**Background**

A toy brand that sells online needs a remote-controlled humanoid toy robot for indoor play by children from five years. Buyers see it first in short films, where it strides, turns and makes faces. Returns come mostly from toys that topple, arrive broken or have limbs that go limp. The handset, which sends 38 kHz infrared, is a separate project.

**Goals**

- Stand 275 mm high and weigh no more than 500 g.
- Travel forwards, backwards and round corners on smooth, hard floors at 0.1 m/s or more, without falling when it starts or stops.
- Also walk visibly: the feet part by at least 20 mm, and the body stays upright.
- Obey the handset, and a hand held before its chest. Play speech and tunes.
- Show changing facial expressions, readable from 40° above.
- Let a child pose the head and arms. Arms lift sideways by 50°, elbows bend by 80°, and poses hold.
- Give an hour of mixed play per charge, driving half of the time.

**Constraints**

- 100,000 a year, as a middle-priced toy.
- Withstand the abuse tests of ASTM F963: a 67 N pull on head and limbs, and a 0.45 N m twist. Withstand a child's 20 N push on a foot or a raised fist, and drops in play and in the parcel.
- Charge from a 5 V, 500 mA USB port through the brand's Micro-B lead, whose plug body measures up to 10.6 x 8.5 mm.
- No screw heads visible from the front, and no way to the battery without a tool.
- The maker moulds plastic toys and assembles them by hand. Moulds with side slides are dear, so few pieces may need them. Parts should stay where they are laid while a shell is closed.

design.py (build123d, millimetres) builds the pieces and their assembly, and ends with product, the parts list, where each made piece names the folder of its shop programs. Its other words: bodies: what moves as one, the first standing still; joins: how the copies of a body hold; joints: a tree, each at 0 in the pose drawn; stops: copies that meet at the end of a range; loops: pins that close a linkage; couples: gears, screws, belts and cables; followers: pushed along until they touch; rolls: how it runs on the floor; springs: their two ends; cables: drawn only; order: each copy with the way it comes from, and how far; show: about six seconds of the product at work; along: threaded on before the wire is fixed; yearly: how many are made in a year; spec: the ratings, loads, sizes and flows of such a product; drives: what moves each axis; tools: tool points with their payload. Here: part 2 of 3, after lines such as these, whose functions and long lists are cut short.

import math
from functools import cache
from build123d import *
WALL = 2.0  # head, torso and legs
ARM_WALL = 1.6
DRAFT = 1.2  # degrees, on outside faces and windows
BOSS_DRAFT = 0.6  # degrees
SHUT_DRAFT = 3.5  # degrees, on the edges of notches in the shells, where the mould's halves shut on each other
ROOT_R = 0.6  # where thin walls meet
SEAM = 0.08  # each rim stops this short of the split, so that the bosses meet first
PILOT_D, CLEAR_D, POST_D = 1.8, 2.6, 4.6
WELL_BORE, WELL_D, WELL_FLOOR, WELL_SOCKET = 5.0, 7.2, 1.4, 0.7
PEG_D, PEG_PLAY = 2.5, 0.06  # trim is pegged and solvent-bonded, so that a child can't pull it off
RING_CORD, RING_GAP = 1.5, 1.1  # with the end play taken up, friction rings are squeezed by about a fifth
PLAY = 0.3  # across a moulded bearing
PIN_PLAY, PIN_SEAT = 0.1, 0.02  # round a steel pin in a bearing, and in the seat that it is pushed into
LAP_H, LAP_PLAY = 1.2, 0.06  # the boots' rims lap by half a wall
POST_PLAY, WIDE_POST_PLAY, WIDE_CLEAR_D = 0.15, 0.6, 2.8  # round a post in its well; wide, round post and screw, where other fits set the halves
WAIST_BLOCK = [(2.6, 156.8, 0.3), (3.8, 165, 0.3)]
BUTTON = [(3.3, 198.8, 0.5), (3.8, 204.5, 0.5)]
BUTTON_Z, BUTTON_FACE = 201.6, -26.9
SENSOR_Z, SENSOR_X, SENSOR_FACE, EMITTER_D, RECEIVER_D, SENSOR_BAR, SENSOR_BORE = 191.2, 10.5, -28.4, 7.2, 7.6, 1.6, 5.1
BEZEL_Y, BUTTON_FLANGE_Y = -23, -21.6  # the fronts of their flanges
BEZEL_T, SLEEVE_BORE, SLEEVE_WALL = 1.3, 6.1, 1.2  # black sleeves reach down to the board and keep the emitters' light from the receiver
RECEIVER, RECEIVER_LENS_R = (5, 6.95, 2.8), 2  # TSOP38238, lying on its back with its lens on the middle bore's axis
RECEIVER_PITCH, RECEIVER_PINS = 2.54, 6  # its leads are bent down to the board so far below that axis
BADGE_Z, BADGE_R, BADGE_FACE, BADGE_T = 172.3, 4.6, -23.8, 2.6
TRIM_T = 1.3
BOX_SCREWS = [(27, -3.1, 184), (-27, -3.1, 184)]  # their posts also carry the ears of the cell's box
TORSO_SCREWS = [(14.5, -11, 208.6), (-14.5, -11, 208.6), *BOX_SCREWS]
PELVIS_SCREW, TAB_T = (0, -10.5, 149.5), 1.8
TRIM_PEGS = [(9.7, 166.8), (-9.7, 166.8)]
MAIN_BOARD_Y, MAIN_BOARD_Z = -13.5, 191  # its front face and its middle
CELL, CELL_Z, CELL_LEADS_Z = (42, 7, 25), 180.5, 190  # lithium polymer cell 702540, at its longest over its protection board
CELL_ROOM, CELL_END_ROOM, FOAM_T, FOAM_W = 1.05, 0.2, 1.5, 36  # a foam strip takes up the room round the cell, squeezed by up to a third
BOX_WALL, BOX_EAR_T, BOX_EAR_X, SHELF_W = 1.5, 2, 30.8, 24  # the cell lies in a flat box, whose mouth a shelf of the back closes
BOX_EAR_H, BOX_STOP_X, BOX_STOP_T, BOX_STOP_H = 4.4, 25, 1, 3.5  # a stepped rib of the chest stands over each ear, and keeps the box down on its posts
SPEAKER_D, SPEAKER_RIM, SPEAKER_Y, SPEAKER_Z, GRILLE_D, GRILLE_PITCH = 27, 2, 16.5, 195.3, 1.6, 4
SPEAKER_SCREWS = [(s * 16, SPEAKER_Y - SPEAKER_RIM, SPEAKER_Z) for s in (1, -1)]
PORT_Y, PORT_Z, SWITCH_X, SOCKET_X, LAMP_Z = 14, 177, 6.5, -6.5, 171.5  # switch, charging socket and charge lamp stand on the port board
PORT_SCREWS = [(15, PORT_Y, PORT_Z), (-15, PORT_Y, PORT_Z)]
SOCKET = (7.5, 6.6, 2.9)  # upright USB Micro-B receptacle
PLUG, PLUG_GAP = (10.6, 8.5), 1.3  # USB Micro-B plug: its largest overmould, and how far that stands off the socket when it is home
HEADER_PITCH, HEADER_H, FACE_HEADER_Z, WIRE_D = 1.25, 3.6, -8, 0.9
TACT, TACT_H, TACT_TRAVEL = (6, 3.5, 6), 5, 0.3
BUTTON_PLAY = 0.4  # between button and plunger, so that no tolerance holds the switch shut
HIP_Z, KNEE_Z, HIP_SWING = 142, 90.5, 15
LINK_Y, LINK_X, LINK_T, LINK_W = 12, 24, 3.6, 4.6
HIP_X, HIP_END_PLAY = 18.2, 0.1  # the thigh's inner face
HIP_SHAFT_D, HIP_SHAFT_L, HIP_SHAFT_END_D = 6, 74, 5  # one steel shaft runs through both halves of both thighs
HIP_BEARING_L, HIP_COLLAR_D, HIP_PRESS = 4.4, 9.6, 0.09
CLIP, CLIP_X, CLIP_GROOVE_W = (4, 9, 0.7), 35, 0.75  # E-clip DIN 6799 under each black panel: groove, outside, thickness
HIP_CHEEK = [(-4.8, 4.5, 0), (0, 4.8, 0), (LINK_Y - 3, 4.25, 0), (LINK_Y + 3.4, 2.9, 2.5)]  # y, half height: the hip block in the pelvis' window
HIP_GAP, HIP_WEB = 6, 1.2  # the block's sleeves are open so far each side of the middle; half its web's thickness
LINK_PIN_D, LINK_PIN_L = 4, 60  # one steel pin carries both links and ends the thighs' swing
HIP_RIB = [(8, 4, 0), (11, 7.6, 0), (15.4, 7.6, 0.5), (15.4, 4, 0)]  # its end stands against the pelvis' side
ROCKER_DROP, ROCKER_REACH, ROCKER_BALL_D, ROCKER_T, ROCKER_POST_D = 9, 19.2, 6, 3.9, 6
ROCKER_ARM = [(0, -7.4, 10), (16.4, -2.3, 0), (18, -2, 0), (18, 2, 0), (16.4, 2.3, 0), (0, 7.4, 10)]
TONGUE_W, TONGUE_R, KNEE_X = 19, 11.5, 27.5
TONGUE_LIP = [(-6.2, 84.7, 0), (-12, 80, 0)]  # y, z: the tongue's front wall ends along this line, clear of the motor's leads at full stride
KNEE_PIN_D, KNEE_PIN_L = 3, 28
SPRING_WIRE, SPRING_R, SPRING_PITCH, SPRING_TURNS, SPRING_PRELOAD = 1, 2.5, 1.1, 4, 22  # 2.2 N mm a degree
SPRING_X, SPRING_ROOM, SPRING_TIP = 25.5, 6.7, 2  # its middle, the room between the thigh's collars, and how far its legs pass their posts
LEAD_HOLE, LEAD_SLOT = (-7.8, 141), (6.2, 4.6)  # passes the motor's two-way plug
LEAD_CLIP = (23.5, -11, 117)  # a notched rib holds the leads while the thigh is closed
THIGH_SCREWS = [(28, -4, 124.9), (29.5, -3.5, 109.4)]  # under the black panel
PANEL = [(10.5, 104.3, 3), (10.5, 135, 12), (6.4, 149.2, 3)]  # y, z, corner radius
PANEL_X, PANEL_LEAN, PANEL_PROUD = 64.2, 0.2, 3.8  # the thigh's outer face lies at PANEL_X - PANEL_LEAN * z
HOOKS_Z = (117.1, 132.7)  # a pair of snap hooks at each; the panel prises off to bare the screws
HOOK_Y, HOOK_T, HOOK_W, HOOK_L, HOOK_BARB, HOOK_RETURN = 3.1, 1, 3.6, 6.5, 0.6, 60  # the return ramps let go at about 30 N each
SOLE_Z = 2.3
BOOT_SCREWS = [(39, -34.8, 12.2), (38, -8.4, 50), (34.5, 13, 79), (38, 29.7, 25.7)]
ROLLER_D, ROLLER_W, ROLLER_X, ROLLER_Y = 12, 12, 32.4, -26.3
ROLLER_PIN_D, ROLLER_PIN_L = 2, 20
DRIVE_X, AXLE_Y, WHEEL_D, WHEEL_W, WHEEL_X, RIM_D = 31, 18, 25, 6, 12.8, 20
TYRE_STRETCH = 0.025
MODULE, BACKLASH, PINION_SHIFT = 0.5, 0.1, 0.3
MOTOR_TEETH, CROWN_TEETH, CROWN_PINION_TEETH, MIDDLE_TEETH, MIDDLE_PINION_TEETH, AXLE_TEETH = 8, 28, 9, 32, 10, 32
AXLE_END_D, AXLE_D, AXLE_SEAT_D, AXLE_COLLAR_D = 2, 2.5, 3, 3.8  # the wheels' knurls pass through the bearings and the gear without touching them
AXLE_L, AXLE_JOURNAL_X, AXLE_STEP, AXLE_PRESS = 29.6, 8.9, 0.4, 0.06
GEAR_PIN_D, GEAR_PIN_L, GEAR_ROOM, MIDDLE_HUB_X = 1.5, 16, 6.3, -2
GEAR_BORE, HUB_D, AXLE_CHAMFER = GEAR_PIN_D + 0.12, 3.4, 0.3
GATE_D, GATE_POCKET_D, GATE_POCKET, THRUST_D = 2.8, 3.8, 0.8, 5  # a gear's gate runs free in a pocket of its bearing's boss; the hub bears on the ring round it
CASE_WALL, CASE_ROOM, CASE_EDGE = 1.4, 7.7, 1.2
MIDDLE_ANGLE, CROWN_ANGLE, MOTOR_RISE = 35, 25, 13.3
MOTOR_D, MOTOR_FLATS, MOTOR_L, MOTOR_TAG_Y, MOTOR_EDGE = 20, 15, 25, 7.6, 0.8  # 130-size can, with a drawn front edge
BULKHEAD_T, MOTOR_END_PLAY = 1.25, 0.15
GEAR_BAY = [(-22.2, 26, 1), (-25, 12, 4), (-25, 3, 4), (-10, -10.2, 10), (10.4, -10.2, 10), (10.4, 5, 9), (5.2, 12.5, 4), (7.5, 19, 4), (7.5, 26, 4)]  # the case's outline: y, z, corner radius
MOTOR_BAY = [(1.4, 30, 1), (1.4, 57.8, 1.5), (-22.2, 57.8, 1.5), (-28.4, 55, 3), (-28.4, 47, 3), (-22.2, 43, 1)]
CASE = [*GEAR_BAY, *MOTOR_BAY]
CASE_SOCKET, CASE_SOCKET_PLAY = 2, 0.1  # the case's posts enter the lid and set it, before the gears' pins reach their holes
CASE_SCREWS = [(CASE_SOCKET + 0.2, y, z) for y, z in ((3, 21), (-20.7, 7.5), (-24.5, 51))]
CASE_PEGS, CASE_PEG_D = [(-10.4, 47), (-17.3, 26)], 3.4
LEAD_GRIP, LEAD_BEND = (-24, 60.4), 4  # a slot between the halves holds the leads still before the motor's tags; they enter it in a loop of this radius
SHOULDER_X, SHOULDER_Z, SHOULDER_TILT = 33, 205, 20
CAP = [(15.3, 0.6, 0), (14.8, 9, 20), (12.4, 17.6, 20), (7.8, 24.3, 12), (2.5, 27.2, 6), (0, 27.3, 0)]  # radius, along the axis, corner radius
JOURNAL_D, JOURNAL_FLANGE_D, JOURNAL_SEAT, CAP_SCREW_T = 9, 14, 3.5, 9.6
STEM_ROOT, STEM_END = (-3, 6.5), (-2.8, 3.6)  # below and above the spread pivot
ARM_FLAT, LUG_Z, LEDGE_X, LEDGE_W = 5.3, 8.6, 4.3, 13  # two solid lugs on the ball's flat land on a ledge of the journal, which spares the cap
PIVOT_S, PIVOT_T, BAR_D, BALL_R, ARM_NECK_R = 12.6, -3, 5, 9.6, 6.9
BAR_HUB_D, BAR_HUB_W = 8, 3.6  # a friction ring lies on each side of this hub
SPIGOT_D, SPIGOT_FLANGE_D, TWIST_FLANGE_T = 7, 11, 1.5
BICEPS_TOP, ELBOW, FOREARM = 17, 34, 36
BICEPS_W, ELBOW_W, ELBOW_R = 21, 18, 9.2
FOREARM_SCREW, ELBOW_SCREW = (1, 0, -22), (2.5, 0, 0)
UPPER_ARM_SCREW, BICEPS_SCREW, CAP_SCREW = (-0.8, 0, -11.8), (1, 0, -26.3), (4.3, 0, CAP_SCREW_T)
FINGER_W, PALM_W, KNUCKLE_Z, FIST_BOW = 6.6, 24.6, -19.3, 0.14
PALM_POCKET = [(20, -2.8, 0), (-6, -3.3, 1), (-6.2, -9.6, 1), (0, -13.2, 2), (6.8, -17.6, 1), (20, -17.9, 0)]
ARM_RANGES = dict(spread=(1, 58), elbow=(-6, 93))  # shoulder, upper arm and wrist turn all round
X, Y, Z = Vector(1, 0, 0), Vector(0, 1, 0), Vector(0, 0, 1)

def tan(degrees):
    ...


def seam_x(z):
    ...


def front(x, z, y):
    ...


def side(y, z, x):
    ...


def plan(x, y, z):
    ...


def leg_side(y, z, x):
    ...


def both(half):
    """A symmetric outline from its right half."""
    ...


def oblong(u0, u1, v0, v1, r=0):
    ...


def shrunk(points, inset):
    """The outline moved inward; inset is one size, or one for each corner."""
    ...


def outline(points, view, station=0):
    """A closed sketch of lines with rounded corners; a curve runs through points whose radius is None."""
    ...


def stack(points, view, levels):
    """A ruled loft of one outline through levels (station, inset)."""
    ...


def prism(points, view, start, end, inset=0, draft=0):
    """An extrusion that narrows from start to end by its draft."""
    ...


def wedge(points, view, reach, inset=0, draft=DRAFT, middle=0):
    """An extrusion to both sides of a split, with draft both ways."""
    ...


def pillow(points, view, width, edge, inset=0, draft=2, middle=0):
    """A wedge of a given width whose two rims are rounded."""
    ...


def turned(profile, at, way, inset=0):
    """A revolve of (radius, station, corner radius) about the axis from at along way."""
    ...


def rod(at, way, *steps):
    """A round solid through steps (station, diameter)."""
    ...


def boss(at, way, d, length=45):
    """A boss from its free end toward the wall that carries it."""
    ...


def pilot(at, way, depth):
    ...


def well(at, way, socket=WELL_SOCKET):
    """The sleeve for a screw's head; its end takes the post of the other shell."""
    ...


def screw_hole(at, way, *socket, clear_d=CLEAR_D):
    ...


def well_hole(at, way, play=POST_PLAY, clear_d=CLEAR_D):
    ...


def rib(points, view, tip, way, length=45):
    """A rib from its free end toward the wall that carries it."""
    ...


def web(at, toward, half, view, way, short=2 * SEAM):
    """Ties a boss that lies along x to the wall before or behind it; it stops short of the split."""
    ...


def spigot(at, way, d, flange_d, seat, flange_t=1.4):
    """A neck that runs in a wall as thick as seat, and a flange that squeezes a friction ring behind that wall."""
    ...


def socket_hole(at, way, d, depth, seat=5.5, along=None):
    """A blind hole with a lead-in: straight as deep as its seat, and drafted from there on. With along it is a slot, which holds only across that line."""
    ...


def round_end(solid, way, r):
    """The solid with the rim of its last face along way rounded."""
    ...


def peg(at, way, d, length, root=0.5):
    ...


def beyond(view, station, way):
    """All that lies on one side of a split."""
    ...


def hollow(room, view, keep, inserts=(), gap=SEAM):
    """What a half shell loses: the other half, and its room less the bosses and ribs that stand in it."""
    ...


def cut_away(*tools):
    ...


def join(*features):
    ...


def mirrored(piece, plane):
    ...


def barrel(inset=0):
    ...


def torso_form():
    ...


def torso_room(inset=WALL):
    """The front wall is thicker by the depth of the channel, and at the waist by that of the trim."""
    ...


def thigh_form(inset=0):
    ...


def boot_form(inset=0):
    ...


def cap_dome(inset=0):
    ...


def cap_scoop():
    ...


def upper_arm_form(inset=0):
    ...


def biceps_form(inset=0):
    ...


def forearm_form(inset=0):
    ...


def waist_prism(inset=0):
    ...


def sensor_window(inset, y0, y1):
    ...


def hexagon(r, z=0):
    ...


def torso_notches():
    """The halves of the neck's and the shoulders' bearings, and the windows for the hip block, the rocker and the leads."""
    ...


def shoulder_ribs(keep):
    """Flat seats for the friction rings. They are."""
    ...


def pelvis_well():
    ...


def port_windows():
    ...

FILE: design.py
def plug_recess():
    """A flat round the socket's window, which lets the charging plug go home."""
    wide, high = (size / 2 + PLAY for size in PLUG)
    return prism(oblong(SOCKET_X - wide, SOCKET_X + wide, PORT_Z - high, PORT_Z + high, 1), front, PORT_Y + SOCKET[1] + PLUG_GAP, 25, draft=-DRAFT)


def grille():
    spots = [(0, 0), *((ring * GRILLE_PITCH * math.cos(k * math.pi / 3 / ring), ring * GRILLE_PITCH * math.sin(k * math.pi / 3 / ring)) for ring in (1, 2) for k in range(6 * ring))]
    return [(x, SPEAKER_Z + z) for x, z in spots]


@cache
def make_back():
    """The back is."""
    under_cell, speaker = CELL_Z - CELL[2] / 2 - 0.2, (0, SPEAKER_Y, SPEAKER_Z)
    shelf = rib(oblong(-SHELF_W / 2, SHELF_W / 2, under_cell - 1.2, under_cell), front, -CELL[1] / 2, 1)
    seat = rod(speaker, Y, (-1.6, SPEAKER_D + 2.6), (15, SPEAKER_D + 3)).cut(rod(speaker, Y, (-2, SPEAKER_D + 0.5), (0, SPEAKER_D + 0.3), (0, SPEAKER_D - 2), (16, SPEAKER_D - 2.6)))
    posts = [boss(at, Y, POST_D) for at in (*SPEAKER_SCREWS, *PORT_SCREWS)]
    wells = [well(at, Y) for at in TORSO_SCREWS] + [well(pelvis_well(), Y, 0)]
    with BuildPart() as part:
        join(torso_form())
        cut_away(hollow(torso_room(), front, 1, [*wells, shelf, seat, *posts, *shoulder_ribs(1)]))
        cut_away(torso_notches(), [well_hole(at, Y) for at in (*TORSO_SCREWS, pelvis_well())])
        cut_away(port_windows(), plug_recess())
        cut_away([rod((x, SPEAKER_Y, z), Y, (0, GRILLE_D), (10, GRILLE_D)) for x, z in grille()])
        cut_away([pilot(at, Y, 6.5) for at in SPEAKER_SCREWS], [pilot(at, Y, 5.4) for at in PORT_SCREWS])
    return part.part


BOX_MOUTH, BOX_ROOF, BOX_EAR_Z = CELL_Z - CELL[2] / 2 + 0.5, CELL_Z + CELL[2] / 2 + CELL_ROOM, BOX_SCREWS[0][2]
BOX_ROOM = oblong(-CELL[0] / 2 - CELL_END_ROOM, CELL[0] / 2 + CELL_END_ROOM, -CELL[1] / 2 - CELL_ROOM, CELL[1] / 2 + CELL_ROOM, 0.8)


def box_cores():
    """The cell's room with its lead-in, the slot for its leads, and the forks that straddle two posts of the chest."""
    flare = (BOX_ROOF - BOX_MOUTH) * tan(BOSS_DRAFT)
    room = stack(BOX_ROOM, plan, [(BOX_MOUTH - 0.1, -flare - 0.4), (BOX_MOUTH + 0.8, -flare), (BOX_ROOF, 0)])
    top = CELL_LEADS_Z + 1.5
    lean = (top - BOX_EAR_Z + 1) * tan(SHUT_DRAFT)
    lead_slot = stack(oblong(CELL[0] / 2 - 1, CELL[0] / 2 + BOX_WALL + 1, -2.15, 2.15), plan, [(BOX_MOUTH - 1, -lean - 0.2), (BOX_EAR_Z - 1, -lean), (top, 0)])
    half = (POST_D + PLAY) / 2
    forks = [prism([(x - half - 0.2, z - 8, 0), (x + half + 0.2, z - 8, 0), (x + half, z + half, 2.2), (x - half, z + half, 2.2)], front, y - WELL_SOCKET + 0.3, y - WELL_SOCKET - BOX_EAR_T - 0.3) for x, y, z in BOX_SCREWS]
    return [round_end(room, Z, BOX_WALL / 2), lead_slot, *forks]


@cache
def make_cell_box():
    """Flat walls lie on both faces of the pouch, and keep screws and pins from it. It is."""
    ear_y = BOX_SCREWS[0][1] - WELL_SOCKET
    ears = both([(BOX_EAR_X - 0.1, BOX_EAR_Z - 2, 0.4), (BOX_EAR_X, BOX_EAR_Z, 0), (BOX_EAR_X - 0.1, BOX_EAR_Z + BOX_EAR_H, 3)])
    levels = [(z, abs(z - BOX_EAR_Z) * tan(BOSS_DRAFT) - BOX_WALL - 0.2) for z in (BOX_MOUTH, BOX_EAR_Z, BOX_ROOF + BOX_WALL)]
    with BuildPart() as part:
        join(round_end(stack(BOX_ROOM, plan, levels), Z, 1.5 * BOX_WALL))
        join(prism(ears, front, ear_y, ear_y - BOX_EAR_T))
        cut_away(box_cores())
    return part.part


@cache
def make_waist_trim():
    with BuildPart() as part:
        join(barrel(0.1) & waist_prism(0.12))
        join(barrel(-0.8) & prism(both(WAIST_BLOCK), front, -10, -24, -0.2, DRAFT))
        cut_away(barrel(TRIM_T), beyond(front, -SEAM, 1))
        join([peg((x, -19, z), Y, PEG_D - PEG_PLAY, 4.5, 0.45) for x, z in TRIM_PEGS])
    return part.part


def bezel_rooms(more=0):
    """The closed rooms of the two emitters and of the receiver, from the board up to the flange."""
    top, half = BEZEL_Y + BEZEL_T - more, RECEIVER_PITCH + 0.6
    levels = [(MAIN_BOARD_Y + 0.01 * (not more), -more - (-0.09 if more else 0.09)), (top, -more)]
    receiver = stack(oblong(-half, half, SENSOR_Z - RECEIVER_PINS - 0.6, SENSOR_Z + RECEIVER[0] / 2 + 0.3, 0.5), front, levels)
    return [receiver, *(rod((x, 0, SENSOR_Z), Y, *((y, SLEEVE_BORE - 2 * inset) for y, inset in levels)) for x in (SENSOR_X, -SENSOR_X))]


@cache
def make_sensor_bezel():
    """Its flange lies on pads in the chest, and its three sleeves stand on the main board."""
    with BuildPart() as part:
        with BuildSketch(Plane.XZ.offset(-BEZEL_Y)):
            with Locations((0, SENSOR_Z)):
                RectangleRounded(2 * (SENSOR_X + SLEEVE_WALL + ROOT_R + 0.1) + SLEEVE_BORE, 10.4, 4.9)
            with Locations((0, SENSOR_Z - RECEIVER_PINS)):
                RectangleRounded(2 * (RECEIVER_PITCH + SLEEVE_WALL + ROOT_R + 0.7), 2 * (SLEEVE_WALL + ROOT_R + 0.7), 2.3)
        extrude(amount=-BEZEL_T)
        fillet(part.edges().group_by(Axis.Y)[0], 0.4)
        join(sensor_window(0, BEZEL_Y + 0.5, SENSOR_FACE), bezel_rooms(SLEEVE_WALL))
        fillet([edge for face in part.faces().filter_by(Plane.XZ) for root in face.inner_wires() for edge in root.edges()], ROOT_R)
        cut_away([round_end(room, -Y, 0.4) for room in bezel_rooms()], [rod((x, BEZEL_Y, SENSOR_Z), -Y, (-2, SENSOR_BORE + 0.16), (6, SENSOR_BORE)) for x in (-SENSOR_X, 0, SENSOR_X)])
    return part.part


@cache
def make_chest_button():
    with BuildPart() as part:
        join(stack(both(BUTTON), front, [(BUTTON_FLANGE_Y + 0.5, 0), (BUTTON_FACE + 0.3, 0.07), (BUTTON_FACE, 0.35)]))
        join(prism(both(BUTTON), front, BUTTON_FLANGE_Y, BUTTON_FLANGE_Y + 1, -1.1))
        cut_away(prism(both(BUTTON), front, BUTTON_FLANGE_Y + 1.5, BUTTON_FACE + 1.6, 1.1, BOSS_DRAFT))
        join(prism(oblong(-0.7, 0.7, BUTTON_Z - 2.2, BUTTON_Z + 2.2), front, BUTTON_FACE + 1.2, MAIN_BOARD_Y - TACT_H - BUTTON_PLAY, draft=BOSS_DRAFT))
    return part.part


@cache
def make_badge():
    with BuildPart() as part:
        join(stack(hexagon(BADGE_R), plan, [(0, 0), (BADGE_T - 1, 0.05), (BADGE_T, 0.9)]))
        join(peg((0, 0, 0), -Z, PEG_D - PEG_PLAY, 4.5))
    return part.part


def hip_bores(way):
    """The seats that the hip shaft and the links' pin are pressed into, each with its lead-in."""
    mouth = HIP_X - HIP_END_PLAY
    return [socket_hole((way * mouth, y, 0), -way * X, d - HIP_PRESS, mouth - HIP_GAP + 0.2, mouth) for y, d in ((0, HIP_SHAFT_D), (LINK_Y, LINK_PIN_D))]


@cache
def make_hip_block():
    """Sleeves for the hip shaft and for the links' pin, and a cheek in each window of the pelvis."""
    tab_y, tab_z, post_z = PELVIS_SCREW[1], PELVIS_SCREW[2] - HIP_Z, -ROCKER_DROP - ROCKER_T / 2 - 0.2
    end, cheek = HIP_X - HIP_END_PLAY, [*HIP_CHEEK, *((y, -z, r) for y, z, r in reversed(HIP_CHEEK))]
    with BuildPart() as part:
        join(wedge(both([(4, tab_y + 0.1, 1), (4, -4.2, 1), (16, -4.2, 0), (16, LINK_Y, 0)]), plan, HIP_WEB))
        join([prism(cheek, side, way * 14, way * 19) & wedge(oblong(way * 14.8, way * (end - 0.3), -9, 20), plan, 6) for way in (1, -1)])
        join([rod((0, y, 0), X, (-end, d), (end, d)) for y, d in ((0, HIP_COLLAR_D - 0.3), (LINK_Y, LINK_PIN_D + 2.4))])
        join([prism([(way * x, z, r) for x, z, r in HIP_RIB], front, -1.1, 1.1) & prism(oblong(-15.4, 15.4, -1, 1), plan, 3, 8, draft=BOSS_DRAFT) for way in (1, -1)])
        join(prism(oblong(-3.8, 3.8, tab_y, tab_y + TAB_T + 0.1), plan, 0, tab_z + 3, draft=BOSS_DRAFT))
        cut_away(prism([(-1.3, tab_z - 1.4, 1.2), (1.3, tab_z - 1.4, 1.2), (1.5, tab_z + 4, 0), (-1.5, tab_z + 4, 0)], front, tab_y - 1, tab_y + TAB_T + 1))
        join(rod((0, 0, post_z), Z, (0, ROCKER_POST_D - 0.6), (0.3, ROCKER_POST_D), (ROCKER_T + 0.4, ROCKER_POST_D), (ROCKER_T + 0.4, 8), (-post_z - 1.5, 8.4)))
        for y, d in ((0, HIP_SHAFT_D), (LINK_Y, LINK_PIN_D)):
            r = d / 2 + 0.1
            trough = Pos(0, y, 0) * prism(both([(r, -r, r), (r + 0.1, HIP_WEB, 0), (r + 2, HIP_WEB, 0), (r + 2, 6, 0)]), side, -2 * HIP_GAP, 2 * HIP_GAP)
            cut_away(trough & prism(oblong(-HIP_GAP, HIP_GAP, -20, 20), plan, -r - 0.1, 7, draft=-DRAFT))
        cut_away(pilot((0, 0, post_z), Z, 6.6), hip_bores(1), hip_bores(-1))
    return part.part


def hip_shaft_steps():
    """(station, diameter) from tip to tip; its ends are reduced, so that the clips' grooves can be rolled."""
    half = HIP_SHAFT_L / 2
    end = [(CLIP_X - 0.8, HIP_SHAFT_D), (CLIP_X - 0.1, HIP_SHAFT_END_D), (half - 0.3, HIP_SHAFT_END_D), (half, HIP_SHAFT_END_D - 0.6)]
    return [*((-z, d) for z, d in reversed(end)), *end]


@cache
def make_hip_shaft():
    """It is."""
    with BuildPart() as part:
        join(rod((0, 0, 0), Z, *hip_shaft_steps()))
        for way in (1, -1):
            with BuildSketch(Plane.XY.offset(way * CLIP_X)):
                Circle(HIP_SHAFT_D)
                Circle(CLIP[0] / 2, mode=Mode.SUBTRACT)
            extrude(amount=way * CLIP_GROOVE_W, mode=Mode.SUBTRACT)
    return part.part


@cache
def make_hip_rocker():
    """Its flatted ball ends stand in slots of the thighs, so that one swings back as far as the other swings ahead. It is."""
    with BuildPart() as part:
        join(wedge(both(ROCKER_ARM), plan, ROCKER_T / 2))
        with Locations((ROCKER_REACH, 0, 0), (-ROCKER_REACH, 0, 0)):
            Sphere(ROCKER_BALL_D / 2)
        Box(3 * ROCKER_REACH, ROCKER_REACH, ROCKER_T, mode=Mode.INTERSECT)
        bore = ROCKER_POST_D + PLAY / 2
        cut_away(rod((0, 0, 0), Z, (-ROCKER_T, bore + 0.1), (0, bore), (ROCKER_T / 2 - 0.3, bore + 0.05), (ROCKER_T / 2 + 0.2, bore + 1)))
    return part.part


# ---- Legs; the left ones are drawn, and the right ones mirrored


def across(points, x0, x1, z):
    """A notch in both halves of a leg, from x0 to x1, with draft away from the seam at height z."""
    x = seam_x(z)
    return stack(points, side, [(x0, (x - x0) * tan(SHUT_DRAFT)), (x, 0), (x1, (x1 - x) * tan(SHUT_DRAFT))])


def thigh_notches():
    notch = [*TONGUE_LIP, (TONGUE_LIP[1][0], 77, 0), (LINK_Y + 3.5, 77, 0), (LINK_Y + 3.5, 104.8, 1), (-13.3, 104.8, 0), (-13.3, 97.3, 0), (TONGUE_LIP[0][0], 97.3, 0)]
    return [across(notch, KNEE_X - 7.2, KNEE_X + 7.2, 92)]


def bearing_hole(at, way, d, length):
    """A bearing for a steel pin, with a lead-in where the pin enters."""
    return socket_hole(at, way, d + PIN_PLAY, length + 1, length + 1)


def knee_bearing(way):
    """The collar that runs on the knee's pin and keeps the spring in its place, and its hole."""
    start, end = SPRING_X + way * SPRING_ROOM / 2, KNEE_X + way * TONGUE_W / 2
    collar = boss((start, 0, KNEE_Z), way * X, KNEE_PIN_D + 3, abs(end - start) - 1)
    return collar, bearing_hole((min(start, end), 0, KNEE_Z), X, KNEE_PIN_D, abs(end - start))


@cache
def make_left_thigh_inner():
    top, ball_z, (clip_x, clip_y, clip_z) = HIP_X + HIP_BEARING_L, HIP_Z - ROCKER_DROP, LEAD_CLIP
    collar = boss((top, 0, HIP_Z), -X, HIP_COLLAR_D, HIP_BEARING_L)
    spokes = [Pos(0, 0, HIP_Z) * Rot(turn, 0, 0) * rib(oblong(-0.9, 0.9, 4, 14), side, top - 0.6, -1, 3) for turn in (-35, 0, 35)]
    ball_pad = rib(oblong(-ROCKER_BALL_D / 2 - 2, ROCKER_BALL_D / 2 + 2, ball_z - 2.6, HIP_Z - 1.5, 1), side, top - 0.9, -1, 6)
    link_guide = rib(oblong(LINK_Y - LINK_W / 2 - 2.2, LINK_Y - LINK_W / 2 - 0.9, 119, 125), side, LINK_X + LINK_T / 2, -1)
    lead_clip = rib(oblong(clip_y - 2.8, clip_y + 2.8, clip_z - 0.6, clip_z + 0.6), side, clip_x + 1.5, -1)
    lead_clip = lead_clip.cut(prism(oblong(clip_y - 1.05, clip_y + 1.05, clip_z - 2, clip_z + 2), side, clip_x + 2, clip_x - 0.6, draft=BOSS_DRAFT))
    knee_collar, knee_hole = knee_bearing(-1)
    with BuildPart() as part:
        join(thigh_form())
        cut_away(hollow(thigh_form(WALL), leg_side, -1, [collar, *spokes, ball_pad, link_guide, lead_clip, *(boss(at, -X, POST_D) for at in THIGH_SCREWS)]))
        cut_away(thigh_notches())
        join(knee_collar)
        cut_away(knee_hole, bearing_hole((HIP_X, 0, HIP_Z), X, HIP_SHAFT_D, HIP_BEARING_L), [pilot(at, -X, depth) for at, depth in zip(THIGH_SCREWS, (11.2, 15))])
        with BuildSketch(Plane.YZ.offset(HIP_X - 4)):
            with BuildLine(mode=Mode.PRIVATE) as swing:
                CenterArc((0, HIP_Z), LINK_Y, -HIP_SWING + 0.6, 2 * HIP_SWING - 1.2)
            SlotArc(swing.wire(), LINK_PIN_D + PLAY)
            with Locations((0, ball_z - 0.2)):
                SlotOverall(ROCKER_BALL_D + 1.2, ROCKER_BALL_D + PIN_PLAY, rotation=90)
            with Locations(LEAD_HOLE):
                SlotOverall(*LEAD_SLOT, rotation=90)
        extrude(amount=HIP_BEARING_L + 4, mode=Mode.SUBTRACT, clean=False)
        cut_away(prism(oblong(-4.4, 4.4, ball_z - 3.6, ball_z + 2, 1.5), side, HIP_X - 5, HIP_X - 0.5, draft=DRAFT))  # room for the rocker's arm
    return part.part


def panel_face(y, z, proud):
    return Vector(PANEL_X - PANEL_LEAN * z + proud, y, z)


def hook_shaft(z, *levels):
    """A loft round a pair of hooks through levels (depth under the thigh's face, room round them)."""
    return stack(oblong(-HOOK_Y, HOOK_Y, z - HOOK_W / 2, z + HOOK_W / 2), side, [(panel_face(0, z, -depth).X, -room) for depth, room in levels])


@cache
def make_left_thigh_outer():
    seat_x = CLIP_X - HIP_END_PLAY
    collar_at = (seat_x - HIP_BEARING_L, 0, HIP_Z)
    sleeves = [hook_shaft(z, (HOOK_L, 1.3), (0.5, 1.4)) for z in HOOKS_Z]
    pin_stop = rib(oblong(LINK_Y - 1.6, LINK_Y + 0.6, HIP_Z - 3.5, HIP_Z + 3.5), side, LINK_PIN_L / 2 + 0.3, 1)
    knee_collar, knee_hole = knee_bearing(1)
    with BuildPart() as part:
        join(thigh_form())
        cut_away(hollow(thigh_form(WALL), leg_side, 1, [boss(collar_at, X, HIP_COLLAR_D + 1), *sleeves, pin_stop, *(well(at, X) for at in THIGH_SCREWS)]))
        cut_away(thigh_notches())
        join(knee_collar)
        cut_away(knee_hole, bearing_hole(collar_at, X, HIP_SHAFT_D, HIP_BEARING_L), [well_hole(at, X) for at in THIGH_SCREWS])
        cut_away([hook_shaft(z, (-1.5, HOOK_BARB + 0.2), (0.9, HOOK_BARB + 0.15), (1.8, 0.16), (HOOK_L + 0.5, 0.1)) for z in HOOKS_Z])
        half = CLIP[1] / 2 + 0.2
        cut_away(prism([(-half, HIP_Z - half, half), (half, HIP_Z - half, half), (half, HIP_Z + 9, 0), (-half, HIP_Z + 9, 0)], side, seat_x, seat_x + 4, draft=-DRAFT))  # the clip slides in from above
    return part.part


def panel_form(inset=0):
    return stack(both(PANEL), panel_face, [(0.1 - inset, inset), (PANEL_PROUD - 1.3 - inset / 2, 0.8 + inset), (PANEL_PROUD - inset, 2.2 + inset / 2)])


HOOK_ROOT, HOOK_CREST = 0.6, HOOK_L + HOOK_BARB / tan(HOOK_RETURN)


def hook(z, way):
    """Root, neck, return ramp, crest and lead-in, each by its depth and how far it stands out."""
    levels = [(ARM_WALL - PANEL_PROUD - 0.7, HOOK_BARB + 0.06), (HOOK_ROOT, HOOK_BARB + 0.02), (HOOK_ROOT + 0.3, 0), (HOOK_L, 0), (HOOK_CREST, HOOK_BARB), (HOOK_CREST + 0.3, HOOK_BARB - 0.01), (HOOK_L + 2.4, -0.15)]
    wires = []
    for depth, out in levels:
        lean = (depth - HOOK_L / 2) * tan(BOSS_DRAFT)
        wires.append(outline(oblong(way * (HOOK_Y - HOOK_T + lean), way * (HOOK_Y + out), z - HOOK_W / 2 + lean, z + HOOK_W / 2 - lean), side, panel_face(0, z, -depth).X))
    return Solid.make_loft(wires, ruled=True)


@cache
def make_thigh_panel():
    with BuildPart() as part:
        join(panel_form())
        cut_away(panel_form(ARM_WALL))
        join([hook(z, way) for z in HOOKS_Z for way in (1, -1)])
    return part.part

@cache
def make_leg_link():
    """With the thigh it makes a parallelogram, which keeps the boot upright."""
    length, eyes = HIP_Z - KNEE_Z, ((0, LINK_PIN_D, HIP_X + WALL + 0.7, 28.5), (KNEE_Z - HIP_Z, KNEE_PIN_D, KNEE_X - TONGUE_W / 2, KNEE_X + TONGUE_W / 2))
    with BuildPart() as part:
        with BuildSketch(Plane.YZ):
            with Locations((0, -length / 2)):
                Rectangle(LINK_W, length)
        extrude(amount=LINK_T / 2, both=True)
        for z, d, x0, x1 in eyes:
            join(rod((-LINK_X, 0, z), X, (x0, d + 2.9), (LINK_X, d + 3.2), (x1, d + 2.9)))
            cut_away(rod((-LINK_X, 0, z), X, (x0, d + 1.2), (x0 + 0.5, d + PIN_PLAY + 0.1), (LINK_X, d + PIN_PLAY), (x1 - 0.3, d + PIN_PLAY + 0.25), (x1, d + 1)))
    return part.part


def spring_leg(post, post_r, hand):
    """Where a leg leaves the coil, its direction and its length, if it lies on the far side of a post; x is the knee's axis."""
    to_post = Vector(0, post[1], post[2] - KNEE_Z)
    lean = math.asin((SPRING_R + post_r + SPRING_WIRE / 2) / to_post.length)
    way = to_post.normalized().rotate(Axis.X, -hand * math.degrees(lean))
    return X.cross(way) * hand * SPRING_R, way, to_post.length * math.cos(lean) + SPRING_TIP


SPRING_LEGS = [spring_leg(BOOT_SCREWS[2], WELL_D / 2 + 0.1, -1), spring_leg(THIGH_SCREWS[1], POST_D / 2 + 0.05, 1)]  # on the boot, and on the thigh
SPRING_ANGLE = 360 * SPRING_TURNS + (-SPRING_LEGS[0][1]).get_angle(SPRING_LEGS[1][1])


def spring_path():
    (start, to_boot, first), (_, to_thigh, last) = SPRING_LEGS
    height = SPRING_PITCH * SPRING_ANGLE / 360
    coil = Plane(origin=X * height / 2, x_dir=start, z_dir=-X) * Edge.make_helix(SPRING_PITCH, height, SPRING_R)
    return Wire([Edge.make_line(coil @ 0 + to_boot * first, coil @ 0), coil, Edge.make_line(coil @ 1, coil @ 1 + to_thigh * last)])


@cache
def make_knee_spring():
    """Its load winds it tighter. It is."""
    path = spring_path()
    with BuildPart() as part:
        with BuildSketch(Plane(origin=path @ 0, z_dir=path % 0)):
            Circle(SPRING_WIRE / 2)
        sweep(path=path)
    return part.part


def boot_notches():
    """The knee's fork, and the sole's openings for the roller and the wheels."""
    fork = across(oblong(-TONGUE_R - 1.3, LINK_Y + 4.1, 83.1, 110, 1), KNEE_X - TONGUE_W / 2 - 0.3, KNEE_X + TONGUE_W / 2 + 0.3, KNEE_Z)
    roller = across(oblong(ROLLER_Y - 7, ROLLER_Y + 7, -2, 7), ROLLER_X - ROLLER_W / 2 - 0.3, ROLLER_X + ROLLER_W / 2 + 0.3, SOLE_Z)
    reach = WHEEL_X + WHEEL_W / 2 + 0.8
    return [fork, roller, across(oblong(AXLE_Y - 14.5, AXLE_Y + 11.6, -2, 7), DRIVE_X - reach, DRIVE_X + reach, SOLE_Z)]


def boot_seats(way):
    """Where a boot half takes pins and pegs: the mouth, the hole's diameter, its depth and, for a slot, its line. The link's pin has a slot in the outer half, across its load. They are."""
    knee, roller = TONGUE_W / 2 + 0.2, ROLLER_W / 2 + 0.3
    seats = [((KNEE_X + way * knee, y, KNEE_Z), KNEE_PIN_D + PIN_SEAT, KNEE_PIN_L / 2 + 0.2 - knee, along) for y, along in ((0, None), (LINK_Y, Y if way > 0 else None))]
    seats += [((ROLLER_X + way * roller, ROLLER_Y, ROLLER_D / 2), ROLLER_PIN_D + 0.15, ROLLER_PIN_L / 2 + 0.2 - roller, None)]
    return seats + [((DRIVE_X + way * (CASE_ROOM + CASE_WALL + 0.1), AXLE_Y + y, WHEEL_D / 2 + z), CASE_PEG_D + 0.2, depth, None) for (y, z), depth in zip(CASE_PEGS, (5.8, 10.5) if way > 0 else (10, 13))]


def boot_lap(way):
    """The lip on the outer half's rim (1), or the rebate that takes it in the inner half's (-1)."""
    slab = prism(oblong(-60, 60, -10, 110), leg_side, 2 * SEAM, -LAP_H - 0.2 * (way < 0))
    return boot_form(WALL / 2 + way * LAP_PLAY) & slab


def boot_half(way, bosses, holes):
    room, other_half = boot_form(WALL), beyond(leg_side, way * SEAM, -way)
    lost = room.fuse(other_half.cut(boot_lap(way))) if way > 0 else room.fuse(boot_lap(way)).fuse(other_half)
    with BuildPart() as part:
        join(boot_form())
        cut_away(lost.cut(*bosses, *(boss(at, way * X, d + 2.4) for at, d, *_ in boot_seats(way))))
        cut_away(boot_notches(), holes, [socket_hole(at, way * X, d, depth, 2.8, along) for at, d, depth, along in boot_seats(way)])
    return part.part


@cache
def make_left_boot_inner():
    """The knee's pin and the lapped rims set the halves; the wells only lead the screws."""
    webs = [web(BOOT_SCREWS[k], toward, 2.5, leg_side, -1, LAP_H + 0.4) for k, toward in ((1, -1), (3, 1))]
    return boot_half(-1, [*(well(at, -X) for at in BOOT_SCREWS), *webs], [well_hole(at, -X, WIDE_POST_PLAY, WIDE_CLEAR_D) for at in BOOT_SCREWS])


@cache
def make_left_boot_outer():
    return boot_half(1, [boss(at, X, POST_D) for at in BOOT_SCREWS], [pilot(at, X, 7.3) for at in BOOT_SCREWS])


def make_right_thigh_inner():
    return mirrored(make_left_thigh_inner(), Plane.YZ)


def make_right_thigh_outer():
    return mirrored(make_left_thigh_outer(), Plane.YZ)


def make_right_boot_inner():
    return mirrored(make_left_boot_inner(), Plane.YZ)


def make_right_boot_outer():
    return mirrored(make_left_boot_outer(), Plane.YZ)


@cache
def make_toe_roller():
    half, r = ROLLER_W / 2, ROLLER_D / 2
    with BuildPart() as part:
        join(turned([(r - 0.12, -half, 0.6), (r, 0, 0), (r - 0.12, half, 0.6)], (0, 0, 0), Z))
        for way in (1, -1):
            with BuildSketch(Plane.XZ):
                Polygon(*((x, way * z) for x, z in ((2.5, 0.8), (r - 1.6, 0.8), (r - 1.5, half), (2.4, half))), align=None)
            revolve(axis=Axis.Z, mode=Mode.SUBTRACT)
        cut_away(rod((0, 0, 0), Z, (-half, ROLLER_PIN_D + 0.4), (0, ROLLER_PIN_D + 0.2), (half, ROLLER_PIN_D + 0.4)))
    return part.part


# ---- Foot drive

MIDDLE_AT = Vector(0, -math.sin(math.radians(MIDDLE_ANGLE)), math.cos(math.radians(MIDDLE_ANGLE))) * (MODULE * (AXLE_TEETH + MIDDLE_PINION_TEETH) / 2)
CROWN_AT = MIDDLE_AT + Vector(0, -math.sin(math.radians(CROWN_ANGLE)), math.cos(math.radians(CROWN_ANGLE))) * (MODULE * (MIDDLE_TEETH + CROWN_PINION_TEETH) / 2)
MOTOR_AT = CROWN_AT + Z * MOTOR_RISE
PRESSURE_ANGLE = math.radians(20)
AXLE_GEAR_X, MIDDLE_GEAR_X, CROWN_DISC_X = (-0.6, 2.1), (2.5, 4.5), (-4.2, -2.8)
AXLE_SEAT_X, AXLE_COLLAR_T = (-5.6, AXLE_GEAR_X[1]), 1
CROWN_BAND = (6.8, 7.9)
MIDDLE_ENDS, CROWN_ENDS = (MIDDLE_HUB_X, GEAR_ROOM - GATE_POCKET), (CROWN_DISC_X[0] - 0.4, GEAR_ROOM)


def half_tooth(teeth, shift, r):
    """Half the angle that an involute tooth takes at radius r."""
    pitch_r = MODULE * teeth / 2
    angle = math.acos(min(pitch_r * math.cos(PRESSURE_ANGLE) / r, 1))
    thickness = MODULE * (math.pi / 2 + 2 * shift * math.tan(PRESSURE_ANGLE)) - BACKLASH / 2
    return thickness / (2 * pitch_r) + math.tan(PRESSURE_ANGLE) - PRESSURE_ANGLE - math.tan(angle) + angle


def spur(teeth, z0, z1):
    """Involute teeth, the first on +x; pinions are shifted out by as much as their wheels are shifted in."""
    shift, pitch_r = PINION_SHIFT * (1 if teeth < 17 else -1), MODULE * teeth / 2
    root, tip = pitch_r + MODULE * (shift - 1.25), pitch_r + MODULE * (shift + (0.85 if teeth < 17 else 1))
    foot = max(root, pitch_r * math.cos(PRESSURE_ANGLE))
    flank = [(r, half_tooth(teeth, shift, r)) for r in (foot, (foot + tip) / 2, tip)]
    edges = []
    for k in range(teeth):
        at = lambda r, a, turn=2 * math.pi * k / teeth: Vector(r * math.cos(turn + a), r * math.sin(turn + a), z0)
        rising, falling, step = [at(r, -a) for r, a in flank], [at(r, a) for r, a in reversed(flank)], 2 * math.pi / teeth
        gap = [falling[-1], at(foot, step - flank[0][1])]
        edges += [Edge.make_three_point_arc(*rising), Edge.make_line(rising[-1], falling[0]), Edge.make_three_point_arc(*falling)]
        edges += [Edge.make_three_point_arc(gap[0], at(root, step / 2), gap[1]) if foot - root > 0.02 else Edge.make_line(*gap)]
    return Solid.extrude(Face(Wire(edges)), (0, 0, z1 - z0))


def crown_tooth():
    """At each radius it is the rack that the motor's pinion rolls on."""
    sections, tip = [], -MODULE * (MOTOR_TEETH / 2 + PINION_SHIFT - 0.85)
    for radius in CROWN_BAND:
        rolling = radius * MOTOR_TEETH / CROWN_TEETH
        slope = math.tan(math.acos(MODULE * MOTOR_TEETH / 2 * math.cos(PRESSURE_ANGLE) / rolling))
        half = math.pi * radius / CROWN_TEETH - rolling * half_tooth(MOTOR_TEETH, PINION_SHIFT, rolling) - BACKLASH / 2
        widths = [(min(max(half - slope * (z + rolling), 0.1), 0.72), z) for z in (CROWN_DISC_X[1] - 0.1, tip)]
        sections.append(outline(both([(w, z, 0) for w, z in widths]), side, radius))
    return Solid.make_loft(sections, ruled=True)


def gear_bore(d):
    return rod((0, 0, 0), Z, (-10, d), (10, d))


@cache
def make_crown_wheel():
    with BuildPart() as part:
        with BuildSketch(Plane.XY.offset(CROWN_DISC_X[0])):
            Circle(CROWN_BAND[1] + 0.1)
        extrude(amount=CROWN_DISC_X[1] - CROWN_DISC_X[0])
        with PolarLocations(0, CROWN_TEETH):
            add(crown_tooth())
        join(rod((0, 0, 0), Z, (CROWN_ENDS[0], THRUST_D), (CROWN_DISC_X[0] + 0.5, THRUST_D), (CROWN_DISC_X[0] + 0.5, 6), (MIDDLE_GEAR_X[0] - 0.4, 5.8), (MIDDLE_GEAR_X[0] - 0.4, HUB_D + 0.1), (CROWN_ENDS[1], HUB_D)))
        join(spur(CROWN_PINION_TEETH, MIDDLE_GEAR_X[0] - 0.4, MIDDLE_GEAR_X[1] + 0.3))
        cut_away(gear_bore(GEAR_BORE))
    return part.part


@cache
def make_middle_gear():
    with BuildPart() as part:
        join(spur(MIDDLE_TEETH, *MIDDLE_GEAR_X), spur(MIDDLE_PINION_TEETH, AXLE_GEAR_X[0] - 0.3, MIDDLE_GEAR_X[0]))
        join(rod((0, 0, 0), Z, (MIDDLE_ENDS[0], HUB_D), (MIDDLE_GEAR_X[0], HUB_D + 0.2), (MIDDLE_GEAR_X[0] + 1, THRUST_D + 0.1), (MIDDLE_ENDS[1], THRUST_D)))
        cut_away(gear_bore(GEAR_BORE))
    return part.part


@cache
def make_axle_gear():
    with BuildPart() as part:
        join(spur(AXLE_TEETH, *AXLE_GEAR_X))
        join(rod((0, 0, 0), Z, (AXLE_SEAT_X[0], AXLE_SEAT_D + 3), (0, AXLE_SEAT_D + 3.2)))
        cut_away(rod((0, 0, AXLE_GEAR_X[1]), -Z, (0, AXLE_SEAT_D + 0.3), (0.3, AXLE_SEAT_D - AXLE_PRESS), (10, AXLE_SEAT_D - AXLE_PRESS)))
    return part.part


def axle_steps():
    """(station, diameter) from tip to tip: a wheel's seat, a journal, the gear's seat, the collar that stops the gear, a journal and a wheel's seat."""
    half, (start, collar) = AXLE_L / 2, AXLE_SEAT_X
    end = [(AXLE_JOURNAL_X, AXLE_D), (AXLE_JOURNAL_X + AXLE_STEP, AXLE_END_D), (half - AXLE_CHAMFER, AXLE_END_D), (half, AXLE_END_D - 2 * AXLE_CHAMFER)]
    middle = [(start - AXLE_STEP, AXLE_D), (start, AXLE_SEAT_D), (collar, AXLE_SEAT_D), (collar, AXLE_COLLAR_D), (collar + AXLE_COLLAR_T, AXLE_COLLAR_D), (collar + AXLE_COLLAR_T + AXLE_STEP, AXLE_D)]
    return [*((-z, d) for z, d in reversed(end)), *middle, *end]


@cache
def make_drive_axle():
    with BuildPart() as part:
        with BuildSketch(Plane.XZ):
            Polygon((0, AXLE_L / 2), (0, -AXLE_L / 2), *((d / 2, z) for z, d in axle_steps()), align=None)
        revolve(axis=Axis.Z)
    return part.part


@cache
def make_wheel():
    """The ridge round its rim keeps the tyre on; the floor of its hole stops it on the axle, just clear of the case."""
    half, r = WHEEL_W / 2, RIM_D / 2
    with BuildPart() as part:
        with BuildSketch(Plane.XZ):
            Polygon((0, -half - 0.6), (2.4, -half - 0.6), (2.5, -0.8), (r - 1.6, -0.8), (r - 1.5, -half), (r, -half), (r, -0.9), (r + 0.5, -0.4), (r + 0.5, 0.4), (r, 0.9), (r, half), (r - 1.5, half), (r - 1.6, 0.8), (2.5, 0.8), (2.4, half), (0, half), align=None)
        revolve(axis=Axis.Z)
        cut_away(socket_hole((0, 0, -half - 0.6), Z, AXLE_END_D - AXLE_PRESS, AXLE_L / 2 - WHEEL_X + half + 0.6, 10))
    return part.part


@cache
def make_tyre():
    half, r = WHEEL_W / 2, RIM_D / 2 * (1 - TYRE_STRETCH)
    with BuildPart() as part:
        with BuildSketch(Plane.XZ) as section:
            Polygon((r, -half), (WHEEL_D / 2, -half), (WHEEL_D / 2, half), (r, half), (r, 1), (r + 0.6, 0.4), (r + 0.6, -0.4), (r, -1), align=None)
            fillet(section.vertices().group_by(Axis.X)[-1], 0.8)
        revolve(axis=Axis.Z)
    return part.part


def case_form(inset=0, points=CASE):
    return pillow(points, side, 2 * (CASE_ROOM + CASE_WALL), CASE_EDGE, inset, BOSS_DRAFT + 0.2)


def case_bays():
    """The gears' room and the motor's, rounded all round; the bulkhead stands between them."""
    (y0, z0, _), (back, z1, _), (fore, _, _) = GEAR_BAY[-1], MOTOR_BAY[0], MOTOR_BAY[-1]
    seat, corner = MOTOR_AT.Z - MOTOR_END_PLAY, CASE_WALL + ROOT_R + 0.2
    top, bottom = seat - BULKHEAD_T + CASE_WALL, seat - CASE_WALL
    gears = [*GEAR_BAY, (y0 + (back - y0) * (top - z0) / (z1 - z0), top, corner), (fore, top, corner)]
    motor = [(back, bottom, corner), *MOTOR_BAY[1:], (fore, bottom, corner)]
    return [case_form(CASE_WALL, points) for points in (gears, motor)]


def case_notches():
    """The seats of the motor's two bearings, the way out for its tags, and the slot for its leads."""
    lead_slot = prism(oblong(LEAD_GRIP[0] - 2, LEAD_GRIP[0] + 2, LEAD_GRIP[1] - 1.1, LEAD_GRIP[1] + 1.1), side, -WIRE_D / 2, WIRE_D / 2)
    tags = [wedge(oblong(MOTOR_AT.Y + y - 1.3, MOTOR_AT.Y + y + 1.3, MOTOR_AT.Z + MOTOR_L - 1, MOTOR_AT.Z + MOTOR_L + 5), side, 2) for y in (-MOTOR_TAG_Y, MOTOR_TAG_Y)]
    return [rod(MOTOR_AT, Z, (MOTOR_L - 1, 10.2), (MOTOR_L + 5, 10.2)), rod(MOTOR_AT, Z, (-2.5, 6.15), (1, 6.15)), *tags, lead_slot]


def case_half(way, bosses, holes):
    """The lid (1) has the pocket for the middle gear's gate, and the case (-1) that for the crown wheel's."""
    middle, crown = (at + X * (ends[way > 0] + way * 0.1) for at, ends in ((MIDDLE_AT, MIDDLE_ENDS), (CROWN_AT, CROWN_ENDS)))
    gated, plain = (middle, crown) if way > 0 else (crown, middle)
    mouths = [gated + way * X * GATE_POCKET, plain]
    bearings = [boss((way * (GEAR_ROOM + 0.1), 0, 0), way * X, AXLE_D + 2.4), boss(gated, way * X, THRUST_D + 0.8), boss(plain, way * X, GEAR_PIN_D + 2.3)]
    webs = [web(at, math.copysign(1, at[1]), 2.7 if way > 0 else 1.9, side, way) for at in CASE_SCREWS]
    grip = wedge(oblong(LEAD_GRIP[0] - 1, LEAD_GRIP[0] + 1, LEAD_GRIP[1] - 4.2, LEAD_GRIP[1] + 2.6, 0.5), side, 2.4)
    with BuildPart() as part:
        join(case_form(), grip, [peg((way * (CASE_ROOM + CASE_WALL), y, z), way * X, CASE_PEG_D, 2.9) for y, z in CASE_PEGS])
        cut_away(beyond(side, way * SEAM, -way).fuse(*case_bays()).cut(*bosses, *webs, *bearings))
        cut_away(rod(gated, way * X, (-0.5, GATE_POCKET_D + 0.05), (GATE_POCKET, GATE_POCKET_D)))
        cut_away(case_notches(), holes, socket_hole((way * (GEAR_ROOM + 0.1), 0, 0), way * X, AXLE_D + 0.1, 4))
        cut_away([socket_hole(at, way * X, GEAR_PIN_D + 0.05, GEAR_PIN_L / 2 + 0.1 - abs(at.X), 6) for at in mouths])
    return part.part


@cache
def make_gear_case():
    return case_half(-1, [boss(at, -X, POST_D) for at in CASE_SCREWS], [pilot(at, -X, 9.6) for at in CASE_SCREWS])


@cache
def make_gear_lid():
    """A round socket and a slot that points at it, one on each side of the gears, set the lid; the third socket is wide."""
    first, second, _ = mouths = [Vector(at) - X * CASE_SOCKET for at in CASE_SCREWS]
    fits = [(CASE_SOCKET_PLAY, None), (CASE_SOCKET_PLAY, first - second), (WIDE_POST_PLAY, None)]
    sockets = [socket_hole(at, X, POST_D + play, CASE_SOCKET, along=along) for at, (play, along) in zip(mouths, fits)]
    return case_half(1, [well(at, X, CASE_SOCKET) for at in CASE_SCREWS], [*sockets, *(screw_hole(at, X) for at in CASE_SCREWS)])


# ---- Arms; x points away from the body


def cap_slot():
    return prism(oblong(-ARM_NECK_R - 0.8, ARM_NECK_R + 0.8, -25, -4), side, -1, 16, draft=BOSS_DRAFT)


@cache
def make_shoulder_cap():
    tie = rib(oblong(-0.6, 0.6, CAP_SCREW_T, 16), side, CAP_SCREW[0] + 1, 1)
    rests = [rib(oblong(way * 11.6, way * 16, -0.6, 0.6), side, 2.7, 1) for way in (1, -1)]
    with BuildPart() as part:
        join(cap_dome())
        cut_away(cap_dome(ARM_WALL).cut(boss(CAP_SCREW, X, POST_D - 0.2), tie, *rests))
        cut_away(cap_scoop(), cap_slot(), pilot(CAP_SCREW, X, 13))
    return part.part


def journal_cores():
    return [rod((0, 0, 0), -X, (-0.9, JOURNAL_D - 3.8), (12, JOURNAL_D - 3.4)), rod(CAP_SCREW, -X, (-1, CLEAR_D), (WELL_FLOOR, CLEAR_D), (WELL_FLOOR, WELL_BORE), (15, WELL_BORE + 0.3))]


@cache
def make_shoulder_journal():
    """Turns in the torso, closes the cap, and carries the cross bar that the arm spreads on. It is."""
    plate_r, pivot = CAP[0][0] - ARM_WALL - 0.3, Vector(PIVOT_S, 0, PIVOT_T)
    widest = math.radians(ARM_RANGES["spread"][1] - SHOULDER_TILT)
    landing = lambda x: PIVOT_T + ((PIVOT_S - x) * math.cos(widest) - ARM_FLAT) / math.sin(widest)
    with BuildPart() as part:
        join(rod((0, 0, 0), X, (0.1, JOURNAL_D), (0.2, JOURNAL_D + 2.6), (0.6, JOURNAL_D + 2.6), (1, 2 * plate_r), (2.5, 2 * plate_r), (3.2, 0)))
        join(spigot((0, 0, 0), -X, JOURNAL_D, JOURNAL_FLANGE_D, JOURNAL_SEAT))
        join(rod(CAP_SCREW, -X, (0, CLEAR_D), (0.12, WELL_D - 0.2), (2.5, WELL_D - 0.2)))
        join(wedge([(2, PIVOT_T + STEM_ROOT[0], 0), (PIVOT_S, PIVOT_T + STEM_END[0], 0), (PIVOT_S, PIVOT_T + STEM_END[1], 0), (2, PIVOT_T + STEM_ROOT[1], 0)], front, BAR_HUB_W / 2 - 0.1))
        join(wedge([(2, PIVOT_T - 0.8, 0), (LEDGE_X, PIVOT_T + 0.6, 0), (LEDGE_X, landing(LEDGE_X), 0), (2, landing(2), 0)], front, LEDGE_W / 2, draft=BOSS_DRAFT))
        bar = [(0, BAR_HUB_D + 0.1), (BAR_HUB_W / 2, BAR_HUB_D), (BAR_HUB_W / 2, BAR_D), (5.2, BAR_D - 0.07), (5.6, BAR_D - 0.8)]
        join(rod(pivot, Y, *((-station, d) for station, d in reversed(bar[1:])), *bar))
        cut_away([rod(pivot, way * Y, (0.8, BAR_D - 3.2), (6, BAR_D - 3)) for way in (1, -1)])
        cut_away(journal_cores(), wedge(oblong(-1, 5, -20, -11), front, 16, draft=-DRAFT))
    return part.part


def stem_slot():
    return prism(oblong(-2.8, 2.8, -5.6, 12), side, 1, -11, -0.1, BOSS_DRAFT)


def upper_arm_half(way, bosses, holes):
    face = BAR_HUB_W / 2 + RING_GAP
    jaws = [rib(oblong(s * face, s * (face + 1.8), -BAR_HUB_D / 2 - 0.3, BAR_HUB_D / 2 + 0.3), side, way * 2 * SEAM, way) for s in (1, -1)]
    with BuildPart() as part:
        join(upper_arm_form(), spigot((0, 0, -BICEPS_TOP), -Z, SPIGOT_D, SPIGOT_FLANGE_D, ARM_WALL, TWIST_FLANGE_T))
        cut_away(hollow(upper_arm_form(ARM_WALL), side, way, [*bosses, *jaws]))
        if way < 0:
            join([prism(oblong(s * (face - 0.2), s * LEDGE_W / 2, 3, LUG_Z, 0.5), side, -SEAM, -ARM_FLAT, draft=BOSS_DRAFT) for s in (1, -1)])
        cut_away(holes, rod((0, 0, 0), Y, (-6, BAR_D + 0.15), (6, BAR_D + 0.15)))
    return part.part


@cache
def make_upper_arm_inner():
    return upper_arm_half(-1, [well(UPPER_ARM_SCREW, -X)], [well_hole(UPPER_ARM_SCREW, -X), stem_slot()])


@cache
def make_upper_arm_outer():
    return upper_arm_half(1, [boss(UPPER_ARM_SCREW, X, POST_D)], [pilot(UPPER_ARM_SCREW, X, 5.8)])


def spigot_bore(z):
    return rod((0, 0, z), Z, (-ARM_WALL - 0.6, SPIGOT_D + PLAY), (ARM_WALL + 0.6, SPIGOT_D + PLAY))


def biceps_half(way, bosses, holes, pivot_d):
    beside = SPIGOT_FLANGE_D / 2 + 0.4
    ribs = [rib(oblong(s * beside, s * (beside + 1), -BICEPS_TOP - 7.5, -BICEPS_TOP - 0.8), side, way * 2 * SEAM, way) for s in (1, -1)]  # they carry the top wall
    with BuildPart() as part:
        join(biceps_form())
        cut_away(hollow(biceps_form(ARM_WALL), side, way, [*bosses, *ribs]))
        cut_away(holes, spigot_bore(-BICEPS_TOP), rod((0, 0, -ELBOW), way * X, (5, pivot_d), (11, pivot_d)))
    return part.part


@cache
def make_biceps_inner():
    return biceps_half(-1, [well(BICEPS_SCREW, -X)], [well_hole(BICEPS_SCREW, -X)], WELL_D + 0.25 + PLAY)


@cache
def make_biceps_outer():
    return biceps_half(1, [boss(BICEPS_SCREW, X, POST_D)], [pilot(BICEPS_SCREW, X, 6.6)], SPIGOT_D + PLAY)


def forearm_notches():
    return [wedge(oblong(-20, ELBOW_R + 0.85, -ELBOW_R - 1.05, 20, 1), side, ELBOW_W / 2 + 0.3, draft=SHUT_DRAFT), spigot_bore(-FOREARM)]


def forearm_half(way, bosses, holes):
    with BuildPart() as part:
        join(forearm_form())
        cut_away(forearm_notches(), rod((0, 0, 0), way * X, (11.7, 10), (13, 12.6)))
        cut_away(hollow(forearm_form(ARM_WALL), side, way))
        join([feature & forearm_form(0.7) for feature in bosses[:1]], [feature & prism(oblong(-9, 9, -9, 9), side, -11.3, 11.3) for feature in bosses[1:]])
        cut_away(holes)
    return part.part


@cache
def make_left_forearm_inner():
    thrust = rod((0, 0, 0), -X, (ELBOW_W / 2 + 0.05, 10.4), (12, 10.6))
    screws = (FOREARM_SCREW, ELBOW_SCREW)
    return forearm_half(-1, [well(FOREARM_SCREW, -X), well(ELBOW_SCREW, -X).fuse(thrust)], [well_hole(at, -X) for at in screws])


@cache
def make_left_forearm_outer():
    ring_seat = rod((0, 0, 0), X, (ELBOW_W / 2 - 1.8, SPIGOT_D), (ELBOW_W / 2 + RING_GAP, SPIGOT_D), (ELBOW_W / 2 + RING_GAP, 11.6), (12, 11.6))
    screws = (FOREARM_SCREW, ELBOW_SCREW)
    return forearm_half(1, [boss(FOREARM_SCREW, X, POST_D), boss(ELBOW_SCREW, X, POST_D).fuse(ring_seat)], [pilot(at, X, 7.6) for at in screws])


def make_right_forearm_inner():
    return mirrored(make_left_forearm_inner(), Plane.XZ)


def make_right_forearm_outer():
    return mirrored(make_left_forearm_outer(), Plane.XZ)


def fist_cores(inset=0):
    """They keep the walls of the palm and the wrist even; the guard hides them."""
    palm = prism(PALM_POCKET, front, -15, 15, inset) & prism(oblong(-10.5, 10.5, -30, 10), side, 20, -8, inset, BOSS_DRAFT)
    return [palm, prism(oblong(-1.3, 1.3, -1.4, ARM_WALL + RING_GAP - 0.1, 0.5), side, 20, inset - 2, inset - 0.2, BOSS_DRAFT)]


def bowed(points, levels):
    """A loft across the hand through levels (station, inset); it is fullest in the middle, like a barrel."""
    wires = []
    for y, inset in levels:
        share = 1 - FIST_BOW * (y / (2 * FINGER_W)) ** 2
        wires.append(outline(shrunk([(x * share, max(z, KNUCKLE_Z + (z - KNUCKLE_Z) * share), r) for x, z, r in points], inset), front, y))
    return Solid.make_loft(wires, ruled=True)


def hand_levels(width, edge, inset=0):
    levels = [(1.5, inset), (4.5, inset), (8, inset), (width / 2 - edge, inset), (width / 2 - 0.3 * edge, inset + 0.3 * edge), (width / 2, inset + edge)]
    return [*((-y, d) for y, d in reversed(levels)), *levels]
